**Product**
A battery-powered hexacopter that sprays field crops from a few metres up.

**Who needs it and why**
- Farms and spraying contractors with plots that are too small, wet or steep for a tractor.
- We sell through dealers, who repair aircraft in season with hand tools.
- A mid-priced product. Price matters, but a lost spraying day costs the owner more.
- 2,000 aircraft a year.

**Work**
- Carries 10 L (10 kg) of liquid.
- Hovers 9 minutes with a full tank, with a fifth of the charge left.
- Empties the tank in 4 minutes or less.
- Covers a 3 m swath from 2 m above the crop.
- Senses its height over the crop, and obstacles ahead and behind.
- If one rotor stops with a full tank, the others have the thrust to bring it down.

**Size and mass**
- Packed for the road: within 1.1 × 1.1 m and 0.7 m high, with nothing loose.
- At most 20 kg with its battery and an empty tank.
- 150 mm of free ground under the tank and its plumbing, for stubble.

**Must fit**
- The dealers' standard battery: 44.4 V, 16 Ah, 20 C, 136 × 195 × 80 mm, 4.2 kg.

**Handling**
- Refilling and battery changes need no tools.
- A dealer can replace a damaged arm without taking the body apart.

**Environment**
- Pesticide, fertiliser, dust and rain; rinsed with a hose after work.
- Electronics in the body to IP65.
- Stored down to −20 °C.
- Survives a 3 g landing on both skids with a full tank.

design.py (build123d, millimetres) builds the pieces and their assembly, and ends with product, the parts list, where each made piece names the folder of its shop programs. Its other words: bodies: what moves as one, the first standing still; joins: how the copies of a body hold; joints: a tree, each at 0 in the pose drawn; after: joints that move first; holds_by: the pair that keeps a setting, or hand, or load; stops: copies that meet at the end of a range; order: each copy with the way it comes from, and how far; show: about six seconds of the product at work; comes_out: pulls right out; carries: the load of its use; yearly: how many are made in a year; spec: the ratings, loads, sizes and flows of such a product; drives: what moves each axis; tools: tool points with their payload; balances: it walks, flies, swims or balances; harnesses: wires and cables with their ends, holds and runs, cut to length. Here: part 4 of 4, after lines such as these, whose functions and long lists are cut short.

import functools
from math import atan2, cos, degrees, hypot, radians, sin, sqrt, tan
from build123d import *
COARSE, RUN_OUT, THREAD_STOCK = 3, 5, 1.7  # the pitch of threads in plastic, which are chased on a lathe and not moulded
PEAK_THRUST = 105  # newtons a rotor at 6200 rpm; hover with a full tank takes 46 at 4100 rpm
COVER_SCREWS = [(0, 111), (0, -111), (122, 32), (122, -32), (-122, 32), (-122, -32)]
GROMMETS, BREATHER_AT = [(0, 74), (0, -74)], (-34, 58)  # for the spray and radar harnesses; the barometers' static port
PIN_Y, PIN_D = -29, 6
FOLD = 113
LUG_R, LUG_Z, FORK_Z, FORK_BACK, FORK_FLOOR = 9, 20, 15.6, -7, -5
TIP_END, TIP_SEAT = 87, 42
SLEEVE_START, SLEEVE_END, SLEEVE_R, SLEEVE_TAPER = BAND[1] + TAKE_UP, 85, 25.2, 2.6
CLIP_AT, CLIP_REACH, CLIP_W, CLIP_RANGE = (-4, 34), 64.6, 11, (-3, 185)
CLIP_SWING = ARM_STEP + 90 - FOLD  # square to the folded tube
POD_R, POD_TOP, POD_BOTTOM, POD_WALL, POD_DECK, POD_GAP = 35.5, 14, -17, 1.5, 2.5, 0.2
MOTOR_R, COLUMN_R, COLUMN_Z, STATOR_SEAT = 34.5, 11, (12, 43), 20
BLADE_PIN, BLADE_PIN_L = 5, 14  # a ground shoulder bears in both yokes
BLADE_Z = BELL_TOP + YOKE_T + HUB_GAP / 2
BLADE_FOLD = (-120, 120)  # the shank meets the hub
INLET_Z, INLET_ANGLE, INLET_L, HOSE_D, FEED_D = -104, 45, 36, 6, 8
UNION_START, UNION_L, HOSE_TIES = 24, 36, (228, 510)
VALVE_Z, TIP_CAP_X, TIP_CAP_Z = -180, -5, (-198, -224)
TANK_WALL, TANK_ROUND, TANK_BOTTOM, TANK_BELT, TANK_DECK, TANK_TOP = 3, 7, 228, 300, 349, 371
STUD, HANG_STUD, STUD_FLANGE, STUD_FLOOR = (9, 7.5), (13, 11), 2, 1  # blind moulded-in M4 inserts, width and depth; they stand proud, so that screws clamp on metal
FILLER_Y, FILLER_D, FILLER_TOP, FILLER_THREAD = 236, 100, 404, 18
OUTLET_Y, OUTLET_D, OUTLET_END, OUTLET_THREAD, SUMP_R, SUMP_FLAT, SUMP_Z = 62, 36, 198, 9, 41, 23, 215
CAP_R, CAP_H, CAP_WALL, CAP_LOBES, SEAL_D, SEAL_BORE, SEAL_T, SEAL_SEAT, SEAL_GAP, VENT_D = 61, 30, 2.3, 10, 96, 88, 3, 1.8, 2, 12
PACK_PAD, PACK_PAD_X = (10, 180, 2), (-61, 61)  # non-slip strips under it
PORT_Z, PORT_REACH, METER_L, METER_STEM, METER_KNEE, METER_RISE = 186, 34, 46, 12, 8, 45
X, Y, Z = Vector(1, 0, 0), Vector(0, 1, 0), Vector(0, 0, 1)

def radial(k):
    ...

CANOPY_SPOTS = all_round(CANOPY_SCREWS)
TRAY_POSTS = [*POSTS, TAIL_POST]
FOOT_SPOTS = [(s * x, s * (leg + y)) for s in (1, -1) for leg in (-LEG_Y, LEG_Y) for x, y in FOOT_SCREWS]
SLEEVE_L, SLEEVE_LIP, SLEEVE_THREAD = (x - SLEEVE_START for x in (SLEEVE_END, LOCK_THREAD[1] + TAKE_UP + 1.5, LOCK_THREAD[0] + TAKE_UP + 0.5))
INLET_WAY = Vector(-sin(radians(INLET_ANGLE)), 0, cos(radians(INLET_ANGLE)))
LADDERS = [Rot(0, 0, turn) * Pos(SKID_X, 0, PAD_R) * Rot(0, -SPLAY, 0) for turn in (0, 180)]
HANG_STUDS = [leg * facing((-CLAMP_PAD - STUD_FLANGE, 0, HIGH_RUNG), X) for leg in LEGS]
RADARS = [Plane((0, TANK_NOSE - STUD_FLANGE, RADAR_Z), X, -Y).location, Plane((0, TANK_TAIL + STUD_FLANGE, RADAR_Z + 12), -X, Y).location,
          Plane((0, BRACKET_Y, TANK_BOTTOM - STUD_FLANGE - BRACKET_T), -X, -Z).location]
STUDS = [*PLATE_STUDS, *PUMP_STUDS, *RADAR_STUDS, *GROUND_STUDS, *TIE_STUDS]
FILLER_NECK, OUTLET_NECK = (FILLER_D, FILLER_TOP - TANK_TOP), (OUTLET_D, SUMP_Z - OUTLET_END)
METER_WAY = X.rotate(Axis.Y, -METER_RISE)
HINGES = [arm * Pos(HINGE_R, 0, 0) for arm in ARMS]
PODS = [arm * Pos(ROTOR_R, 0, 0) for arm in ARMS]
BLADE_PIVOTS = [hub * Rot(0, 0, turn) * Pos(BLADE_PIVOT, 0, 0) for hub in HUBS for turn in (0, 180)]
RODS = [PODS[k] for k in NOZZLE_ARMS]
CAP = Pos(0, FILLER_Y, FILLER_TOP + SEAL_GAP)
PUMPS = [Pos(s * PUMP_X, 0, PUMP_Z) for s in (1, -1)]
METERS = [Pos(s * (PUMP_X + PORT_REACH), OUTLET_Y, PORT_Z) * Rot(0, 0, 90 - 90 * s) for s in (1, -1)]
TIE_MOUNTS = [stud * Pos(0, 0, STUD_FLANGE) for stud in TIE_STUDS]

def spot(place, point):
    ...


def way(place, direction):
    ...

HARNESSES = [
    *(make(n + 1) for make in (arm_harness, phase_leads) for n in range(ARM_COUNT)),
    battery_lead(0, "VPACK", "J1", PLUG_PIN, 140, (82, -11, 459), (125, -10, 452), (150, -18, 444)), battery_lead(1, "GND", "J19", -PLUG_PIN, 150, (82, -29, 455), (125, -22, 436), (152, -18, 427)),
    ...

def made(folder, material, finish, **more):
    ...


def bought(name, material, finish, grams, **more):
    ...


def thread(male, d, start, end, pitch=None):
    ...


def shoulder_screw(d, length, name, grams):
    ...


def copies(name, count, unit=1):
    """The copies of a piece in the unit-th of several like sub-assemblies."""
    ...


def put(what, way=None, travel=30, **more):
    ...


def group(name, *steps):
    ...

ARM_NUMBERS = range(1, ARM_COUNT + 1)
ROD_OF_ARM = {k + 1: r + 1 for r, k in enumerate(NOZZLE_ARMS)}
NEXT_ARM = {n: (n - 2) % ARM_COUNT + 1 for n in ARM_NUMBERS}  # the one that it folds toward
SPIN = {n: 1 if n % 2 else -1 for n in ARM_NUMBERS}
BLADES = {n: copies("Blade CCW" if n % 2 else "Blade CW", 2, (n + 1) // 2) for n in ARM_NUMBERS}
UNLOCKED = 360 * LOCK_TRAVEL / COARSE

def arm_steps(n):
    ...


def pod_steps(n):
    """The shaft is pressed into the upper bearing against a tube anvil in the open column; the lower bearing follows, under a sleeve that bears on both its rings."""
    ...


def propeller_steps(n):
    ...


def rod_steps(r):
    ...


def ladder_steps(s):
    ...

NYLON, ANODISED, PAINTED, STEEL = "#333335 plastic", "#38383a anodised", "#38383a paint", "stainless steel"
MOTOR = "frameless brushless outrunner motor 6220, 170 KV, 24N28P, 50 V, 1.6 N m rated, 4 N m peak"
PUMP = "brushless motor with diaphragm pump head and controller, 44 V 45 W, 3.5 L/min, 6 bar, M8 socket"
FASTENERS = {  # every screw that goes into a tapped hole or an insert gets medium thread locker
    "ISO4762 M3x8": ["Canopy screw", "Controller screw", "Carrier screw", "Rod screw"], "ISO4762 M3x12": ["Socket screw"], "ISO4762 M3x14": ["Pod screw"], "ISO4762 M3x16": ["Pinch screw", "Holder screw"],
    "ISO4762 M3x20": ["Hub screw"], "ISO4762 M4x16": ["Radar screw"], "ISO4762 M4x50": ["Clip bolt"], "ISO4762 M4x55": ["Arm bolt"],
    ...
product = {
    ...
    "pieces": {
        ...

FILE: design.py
        "Drop rod": made("drop_rod", "stainless steel 316", PAINTED),  # it carries the spray liquid
        "Inlet stem": made("inlet_stem", "stainless steel 316", STEEL),
        "Leg socket": made("leg_socket", "PA6-GF30", NYLON),
        "Leg": made("leg", "aluminium 7075-T6", ANODISED),
        "Skid": made("skid", "aluminium 7075-T6", ANODISED),
        "Rung": made("rung", "aluminium 6061-T6", ANODISED),
        "Skid tee": made("skid_tee", "PA6-GF30", NYLON),
        "Rung tee": made("rung_tee", "PA6-GF30", NYLON),
        "Tank clamp": made("tank_clamp", "PA6-GF30", NYLON),
        "Skid pad": made("skid_pad", "rubber EPDM", "black rubber"),
        "Plug holder": made("plug_holder", "PA6-GF30", NYLON),
        "Tank": made("tank", "HDPE", "white plastic"),
        "Filler neck": made("filler_neck", "HDPE", "white plastic", threads=[thread(True, FILLER_D, Z * FILLER_NECK[1], Z * (FILLER_NECK[1] - FILLER_THREAD), COARSE)]),
        "Outlet neck": made("outlet_neck", "HDPE", "white plastic", threads=[thread(True, OUTLET_D, Z * OUTLET_NECK[1], Z * (OUTLET_NECK[1] - OUTLET_THREAD), COARSE)]),
        "Filler cap": made("filler_cap", "PP", NYLON, threads=[thread(False, FILLER_D, Z * (-SEAL_SEAT - RUN_OUT), Z * -FILLER_THREAD, COARSE)]),
        "Cap seal": made("cap_seal", "foam", "black rubber"),  # closed-cell EPDM sponge, which a hand can seat
        "Battery plate": made("battery_plate", "aluminium 5052-H32", "#1c1c1e anodised"),
        "Radar plate": made("radar_plate", "aluminium 5052-H32", ANODISED),
        "Stator": bought(MOTOR, "steel", "copper", 255),
        "Magnet ring": bought(MOTOR, "steel", "#38383a paint", 100),
        "Motor controller": bought("potted FOC motor controller 12S 80 A with LED lamp", "aluminium", "black plastic", 50),
        "Flight controller": bought("agricultural flight controller 5 V 3 W, three damped IMUs, two barometers, safety switch port that blocks the throttles, on foam tape", "aluminium", "grey paint", 85),
        "Safety switch": bought("sealed momentary push-button with lamp, IP67, for a 12 mm hole, with lead", "PA6", "white plastic", 5),
        "Regulator": bought("avionics regulator 12S to 5 V 5 A", "aluminium", "black paint", 40),
        "Receiver": bought("control and telemetry radio 2.4 GHz, 5 V, S.Bus and serial link, two aerials", "ABS", "black plastic", 15),
        "Satellite aerial": bought("GNSS receiver with compass, 5 V", "ABS", "white plastic", 40),
        "Radar": bought("24 GHz radar, 5 V 1.5 W, CAN, IP67, M5 socket", "PC", "#38383a plastic", 90),
        "Battery": bought("lithium polymer battery pack 12S 44.4 V 16 Ah 20 C in a hard case, with BMS protection and thermistor", "ABS", "#1c1c1e plastic", 4200),
        "Battery socket": bought("keyed anti-spark connector, flanged aircraft half with shrouded 8 mm pins, 110 A, 300 A peak", "PA6", "#f0c020 plastic", 18),
        "Battery plug": bought("keyed anti-spark connector, battery half with sunk 8 mm contacts, 110 A, 300 A peak", "PA6", "#f0c020 plastic", 18),
        "Strap": bought("hook-and-loop cinch strap 25 x 600", "fabric", "black fabric", 14, flexible=True),
        "Pump": bought(PUMP, "PA6", NYLON, 210),
        "Pump rotor": bought(PUMP, "steel", STEEL, 70),
        "Flow meter": bought("Hall flow meter 0.3 to 6 L/min, 5 V, 8 mm push-in, M5 socket", "acetal", "black plastic", 25),
        "Tank outlet": bought("tank outlet with union nut M36 x 3, EPDM seal, strainer, empty-tank switch on an M5 socket and two 8 mm push-in ports", "PP", "black plastic", 30, threads=[thread(False, OUTLET_D, Z * OUTLET_END, Z * (OUTLET_END + OUTLET_THREAD), COARSE)]),
        "Filler strainer": bought("filler strainer basket 86, 40 mesh", "PP", "white plastic", 18),
        "Vent": bought("push-in EPDM breather valve for a 12 mm hole", "rubber EPDM", "black rubber", 3),
        "Hose tee": bought("push-in reducing tee 8 to 6 mm with fixing lug", "acetal", "black plastic", 10),
        "Hose union": bought("push-in straight union 6 mm", "acetal", "black plastic", 5),

        "Nozzle body": bought("spray nozzle body with diaphragm drip valve, 15 mm socket", "PA6", NYLON, 28),
        "Nozzle cap": bought("quarter-turn nozzle cap with seal and 110-02 flat fan tip, 0.8 L/min at 3 bar", "acetal", "#d81f26 plastic", 8),
        "Grommet": bought("rubber grommet, blind, for a 12 mm hole, 12 x 8, 2 mm panel", "rubber", "black rubber", 0.95, flexible=True),  # its skin is pierced tight on the cable; bundles are sealed in it with silicone
        "Phase grommet": bought("rubber grommet for a 10 mm hole, 10 x 6.5, 2.5 mm panel", "rubber", "black rubber", 0.75, flexible=True),
        "Phase potting": bought("neutral-cure silicone potting compound", "silicone", "grey rubber", 0.4),
        "Breather": bought("push-in pressure vent with ePTFE membrane, IP67, for a 12 mm hole", "rubber EPDM", "black rubber", 1.5),
        "Drag ring": {"bought": "ORING 35x2"},
        "Pivot bolt": shoulder_screw(PIN_D, 2 * LUG_Z, "M5, ISO 7379", 12.6),
        "Blade bolt": shoulder_screw(BLADE_PIN, BLADE_PIN_L, "M4", 4.6),
        "Arm washer": bought("large or penny washer ISO7093 M4, 12 x 1", "stainless steel 304", STEEL, 0.77),  # bedded in sealant
        "Cable bung": bought("closed-cell EPDM foam tube 44 x 6, slit, 12 long", "foam", "black rubber", 1),
        "Thermal pad": bought("soft silicone gap pad 34 x 30 x 2, 3 W/mK, self-adhesive", "silicone", "grey rubber", 5),
        "Battery pad": bought("self-adhesive EPDM strip 10 x 2, 180 long", "rubber EPDM", "black rubber", 4),
        "Blanking plug": bought("push-in blanking plug 8 mm", "acetal", "black plastic", 1.5),
        "Arm spacer": bought("aluminium round spacer M4 x 40, plain, outside 8", "aluminium", "plain aluminium", 3.9),
        "Hinge rivet": bought("blind rivet 3 x 10, dome, aluminium, grip 5 to 7", "aluminium AlMg3.5", "aluminium", 0.44, set=True),
        "Tip rivet": bought("blind rivet 3.2 x 6, countersunk, aluminium, grip 1.5 to 3.5", "aluminium AlMg3.5", "aluminium", 0.36, set=True),
        **{name: bought(f"moulded-in insert M4, {size[0]} across, for rotational moulding, blind, knurled", "stainless steel 316", STEEL, grams, threads=[thread(False, 4, Z * STUD_FLANGE, Z * (STUD_FLOOR - size[1]))])
           for name, size, grams in (("Tank insert", STUD, 3.5), ("Hanger insert", HANG_STUD, 12))},
        "Tie mount": bought("screw-on cable tie mount M4", "PA6", "black plastic", 0.4),
        "Shim": bought("shim ring 8 x 10 x 0.5", "stainless steel 304", STEEL, 0.11),  # chosen from 0.3 to 0.7 to take up the end play
        "Blade washer": bought("nylon friction washer 12.2 x 20 x 0.8", "PA6", "white plastic", 0.21),
        "Canopy insert": {"bought": "INSERT M3x6"},
        "Socket insert": {"bought": "INSERT M3x6"},
        **{name: {"bought": size, "finish": STEEL} for size, names in FASTENERS.items() for name in names},
    },
    "bodies": {
        "airframe": ["Centre frame-1"],
        **{f"arm {n}": [*(f"{piece}-{n}" for piece in ("Hinge tip", "Outer arm", "Pod top", "Pod base", "Lamp lens", "Motor controller", "Phase grommet", "Phase potting", "Thermal pad", "Stator carrier", "Stator")),
                        *copies("Tip rivet", 4, n), *copies("Pod screw", 6, n), *copies("Controller screw", 2, n), *copies("Carrier screw", 4, n), *copies("Bearing outer ring", 2, n),
                        *(copy for piece, count in (("Rod mount", 1), ("Rod screw", 2), ("Drop rod", 1), ("Inlet stem", 1), ("Nozzle body", 1), ("Nozzle cap", 1), ("Hose union", 1))
                          if n in ROD_OF_ARM for copy in copies(piece, count, ROD_OF_ARM[n]))] for n in ARM_NUMBERS},
        **{f"sleeve {n}": [f"Lock sleeve-{n}", f"Drag ring-{n}"] for n in ARM_NUMBERS},
        **{f"jaw {n}": [f"Transport clip-{n}"] for n in ARM_NUMBERS},
        **{f"hub {n}": [copy for piece, count in (("Rotor bell", 1), ("Magnet ring", 1), ("Rotor shaft", 1), ("Shim", 2), ("Circlip", 1), ("Bearing inner ring", 2), ("Hub yoke", 2),
                                                  ("Hub screw", 4), ("Blade bush", 2), ("Blade washer", 4), ("Blade bolt", 2), ("Blade nut washer", 2), ("Blade nut", 2)) for copy in copies(piece, count, n)] for n in ARM_NUMBERS},
        **{f"blade {n}{side}": [blade] for n in ARM_NUMBERS for side, blade in zip("ab", BLADES[n])},
        **{f"pump shaft {s}": [f"Pump rotor-{s}"] for s in (1, 2)},
        "cap": ["Filler cap-1", "Cap seal-1", "Vent-1"],
    },
    "joins": [
        *([f"{a}-{n}", f"{b}-{n}", how] for n in ARM_NUMBERS for a, b, how in (
            ("Hinge root", "Inner arm", "glue"), ("Hinge tip", "Outer arm", "glue"), ("Root collar", "Inner arm", "press"), ("Pod top", "Outer arm", "clamp"), ("Pod base", "Outer arm", "clamp"),
            ("Lamp lens", "Pod top", "glue"), ("Thermal pad", "Motor controller", "glue"), ("Stator", "Stator carrier", "glue"), ("Magnet ring", "Rotor bell", "press"), ("Rotor shaft", "Rotor bell", "press"),
            ("Cable bung", "Inner arm", "press"), ("Phase potting", "Motor controller", "glue"))),
        # the outer rings are pressed with retaining compound; the inner rings are a push fit, size on size
        *([bearing, f"{seat}-{n}", "press"] for n in ARM_NUMBERS for piece, seat in (("Bearing outer ring", "Stator carrier"), ("Bearing inner ring", "Rotor shaft")) for bearing in copies(piece, 2, n)),
        *([f"{a}-{r}", f"{b}-{r}", "glue"] for r in ROD_OF_ARM.values() for a, b in (("Drop rod", "Rod mount"), ("Inlet stem", "Rod mount"), ("Nozzle body", "Drop rod"))),
        *([f"Nozzle cap-{r}", f"Nozzle body-{r}", "press"] for r in ROD_OF_ARM.values()),  # a quarter-turn bayonet
        *([f"Hose union-{r}", f"Inlet stem-{r}", "press"] for r in ROD_OF_ARM.values()),  # a push-in collet
        *([f"{piece}-{s}", f"Pump-{s}", "press"] for s in (1, 2) for piece in ("Flow meter", "Blanking plug")),  # push-in collets
        *([copy, "Centre frame-1", "press"] for copy in copies("Canopy insert", len(CANOPY_SPOTS)) + copies("Socket insert", len(FOOT_SPOTS))),  # knurled and melted in
        *([rivet, f"Inner arm-{n}", "stake"] for n in ARM_NUMBERS for rivet in copies("Hinge rivet", 6, n)),
        *([rivet, f"Outer arm-{n}", "stake"] for n in ARM_NUMBERS for rivet in copies("Tip rivet", 4, n)),
        ["Filler neck-1", "Tank-1", "weld"], ["Outlet neck-1", "Tank-1", "weld"], ["Filler strainer-1", "Filler neck-1", "rests"],
        *([f"Leg socket-{f}", f"Leg-{f}", "clamp"] for f in range(1, 5)), ["Plug holder-1", "Leg-1", "clamp"],
        *([pad, f"Skid-{s}", "press"] for s in (1, 2) for pad in copies("Skid pad", 2, s)),
        *([f"{unit}-1", "Avionics tray-1", "glue"] for unit in ("Flight controller", "Regulator", "Receiver", "Satellite aerial")),  # foam tape
        ["Safety switch-1", "Centre frame-1", "glue"], ["Canopy gasket-1", "Centre frame-1", "glue"], ["Bay gasket-1", "Lower cover-1", "glue"], ["Breather-1", "Lower cover-1", "press"], ["Lead gland-1", "Lower cover-1", "press"],
        ["Cap seal-1", "Filler cap-1", "press"], ["Vent-1", "Filler cap-1", "press"],
        ["Battery plug-1", "Battery socket-1", "press"],  # held by its sprung contacts and pulled by hand
        *(join for pad in copies("Battery pad", len(PACK_PAD_X)) for join in ([pad, "Battery plate-1", "glue"], ["Battery-1", pad, "rests"])),
        *([strap, "Battery-1", "tie"] for strap in copies("Strap", 2)),  # cinched and closed by hook and loop
    ],
    "joints": [
        *({"name": f"fold {n}", "type": "hinge", "on": "airframe", "moves": f"arm {n}", "at": spot(HINGES[n - 1], (0, PIN_Y, 0)), "axis": -Z, "range": [0, FOLD],
           "after": {f"lock {n}": UNLOCKED, f"lock {NEXT_ARM[n]}": UNLOCKED, f"fold {NEXT_ARM[n]}": 80, f"clip {NEXT_ARM[n]}": CLIP_SWING},
           "holds_by": [f"Lock sleeve-{n}", f"Hinge root-{n}"]} for n in ARM_NUMBERS),  # when folded, the next arm's clip holds it
        *({"name": f"lock {n}", "type": "screw", "on": f"arm {n}", "moves": f"sleeve {n}", "at": spot(HINGES[n - 1], X * SLEEVE_START), "axis": radial(n - 1), "pitch": COARSE,
           "range": [0, 360 * (TIP_END - SLEEVE_START - SLEEVE_THREAD) / COARSE], "comes_out": True} for n in ARM_NUMBERS),
        *({"name": f"clip {n}", "type": "hinge", "on": "airframe", "moves": f"jaw {n}", "at": spot(HINGES[n - 1], CLIP_AT), "axis": Z, "range": CLIP_RANGE,
           "holds_by": [f"Transport clip-{n}", f"Hinge root-{n}"]} for n in ARM_NUMBERS),
        *({"name": f"rotor {n}", "type": "hinge", "on": f"arm {n}", "moves": f"hub {n}", "at": spot(PODS[n - 1], Z * STATOR_SEAT), "axis": Z * SPIN[n]} for n in ARM_NUMBERS),
        *({"name": f"blade fold {n}{side}", "type": "hinge", "on": f"hub {n}", "moves": f"blade {n}{side}", "at": spot(BLADE_PIVOTS[2 * n - 2 + k], Z * BLADE_Z), "axis": Z * SPIN[n],
           "range": BLADE_FOLD, "holds_by": [copies("Blade washer", 4, n)[2 * k + 1], BLADES[n][k]]} for n in ARM_NUMBERS for k, side in enumerate("ab")),
        *({"name": f"pump {s}", "type": "hinge", "on": "airframe", "moves": f"pump shaft {s}", "at": PUMPS[s - 1].position, "axis": Y} for s in (1, 2)),
        {"name": "filler", "type": "screw", "on": "airframe", "moves": "cap", "at": CAP.position, "axis": Z, "pitch": COARSE, "range": [0, 360 * FILLER_THREAD / COARSE], "comes_out": True},
    ],
    "stops": [{"joint": f"fold {n}", "at": angle, "between": [f"Hinge tip-{n}", f"Hinge root-{n}"]} for n in ARM_NUMBERS for angle in (0, FOLD)],
    "drives": [
        *({"joint": f"rotor {n}", "by": [f"Stator-{n}", f"Magnet ring-{n}"], "rated": 1.6, "peak": 4, "speed": 6200 * 6} for n in ARM_NUMBERS),  # hover takes 1.35 N m with the tank full, 0.85 empty
        *({"joint": f"pump {s}", "by": [f"Pump-{s}", f"Pump rotor-{s}"], "rated": 0.12, "peak": 0.3, "speed": 3000 * 6} for s in (1, 2)),
    ],
    "tools": [{"on": "Tank-1", "at": [0, 20, TANK_BELT], "payload_kg": 10}],
    "carries": [{"on": ["Tank-1"], "newtons": 100}],
    "harnesses": HARNESSES,
    "order": [
        put("Centre frame-1"), put(copies("Canopy insert", len(CANOPY_SPOTS)), Z), put(copies("Socket insert", len(FOOT_SPOTS)), -Z),
        put("Power board-1", -Z, 40), put(copies("Board screw", 4), -Z),
        *(step for n in ARM_NUMBERS for step in arm_steps(n)),
        group("belly", put("Lower cover-1"), put([*copies("Grommet", len(GROMMETS)), "Lead gland-1", "Breather-1"], -Z), put("Bay gasket-1", Z), put(copies("Hose tee", 2), -Z), put(copies("Hose tee screw", 2), -Z)),
        put("@belly", -Z, 40), put(copies("Cover screw", len(COVER_SCREWS)), -Z, 40),
        *ladder_steps(1), *ladder_steps(2),
        group("battery plate", put("Battery plate-1"), put(copies("Battery pad", len(PACK_PAD_X)), Z), put(copies("Strap", 2), in_place="threaded")),
        # the tank leaves its mould with its inserts, each locked in the wall by its waist
        group("tank", put(["Tank-1", *copies("Tank insert", len(STUDS)), *copies("Hanger insert", len(HANG_STUDS))]), put("Filler neck-1", Z), put("Outlet neck-1", -Z), put("Tank outlet-1", -Z, 40),
              put("@battery plate", Z, 40), put(copies("Plate screw", 4), Z), put("Radar plate-1", -Z),
              *(step for s, side in ((1, X), (2, -X)) for step in (
                  group(f"pump unit {s}", put([f"Pump-{s}", f"Pump rotor-{s}"]), put(f"Flow meter-{s}", side), put(f"Blanking plug-{s}", -side)), put(f"@pump unit {s}", -Z), put(copies("Pump screw", 2, s), -Z))),
              *(step for k, place in enumerate(RADARS) for step in (put(f"Radar-{k + 1}", way(place, Z)), put(copies("Radar screw", 2, k + 1), way(place, Z), 40))),
              *(put(f"{piece}-{k + 1}", way(place, Z)) for k, place in enumerate(TIE_MOUNTS) for piece in ("Tie mount", "Tie mount screw")), put("Filler strainer-1", Z, 100)),
        put("@tank", -Z, 420), *(put(copies(piece, 2, s), way(LADDERS[s - 1], X), 50) for s in (1, 2) for piece in ("Tank washer", "Tank bolt")),
        *(step for n in ARM_NUMBERS for step in pod_steps(n)),
        *(step for r in ROD_OF_ARM.values() for step in rod_steps(r)),
        put("Safety switch-1", Y),
        group("avionics", put("Avionics tray-1"), put(["Flight controller-1", "Regulator-1", "Receiver-1", "Satellite aerial-1"], Z)),
        put("@avionics", Z), put(copies("Tray screw", len(TRAY_POSTS)), Z), put("Canopy gasket-1", Z, 40), put("Canopy-1", Z, 70),
        put(copies("Canopy washer", len(CANOPY_SPOTS)), Z, 45), put(copies("Canopy screw", len(CANOPY_SPOTS)), Z, 45),
        *(step for n in ARM_NUMBERS for step in propeller_steps(n)),
        group("filler cap", put("Filler cap-1"), put("Cap seal-1", -Z, 35), put("Vent-1", Z)), put("@filler cap", Z, 40),
        put("Battery-1", -Y, 300), put("Battery plug-1", -Y),
    ],
    "show": [
        {"move": {**{f"rotor {n}": 1800 for n in ARM_NUMBERS}, "pump 1": 1440, "pump 2": 1440}, "seconds": 3.5, "steady": True},
        {"move": {name: to for n in ARM_NUMBERS for name, to in ((f"blade fold {n}a", 90 * SPIN[n]), (f"blade fold {n}b", -90 * SPIN[n]), (f"lock {n}", UNLOCKED), (f"clip {n}", CLIP_SWING))}, "seconds": 1.2},
        {"move": {f"fold {n}": FOLD for n in ARM_NUMBERS}, "seconds": 1.8},
    ],
    "spec": {
        "grams": 15700,
        "volts": 44.4, "watts": 3700, "run_hours": 0.15,  # in hover with a full tank
        "ip": 65,  # the wiring bay and the room under the canopy, which breathe through a membrane; the pods drain, and what they hold is potted
        "flows": [  # the hoses join these passages
            *({"of": "water", "bar": 0, "in": [0, OUTLET_Y, TANK_BOTTOM + 20], "out": spot(meter, X * METER_KNEE + METER_WAY * (METER_L - 2)), "bore": 4} for meter in METERS),
            *({"of": "water", "bar": 6, "in": spot(rod, Z * INLET_Z + INLET_WAY * (UNION_START + UNION_L - 2)), "out": spot(rod, (TIP_CAP_X, 0, TIP_CAP_Z[1] + 3)), "bore": 1} for rod in RODS),
        ],
        "loads": [{"on": f"Pod top-{n}", "newtons": PEAK_THRUST, "way": Z, "at": spot(PODS[n - 1], Z * POD_TOP)} for n in ARM_NUMBERS],
    },
}
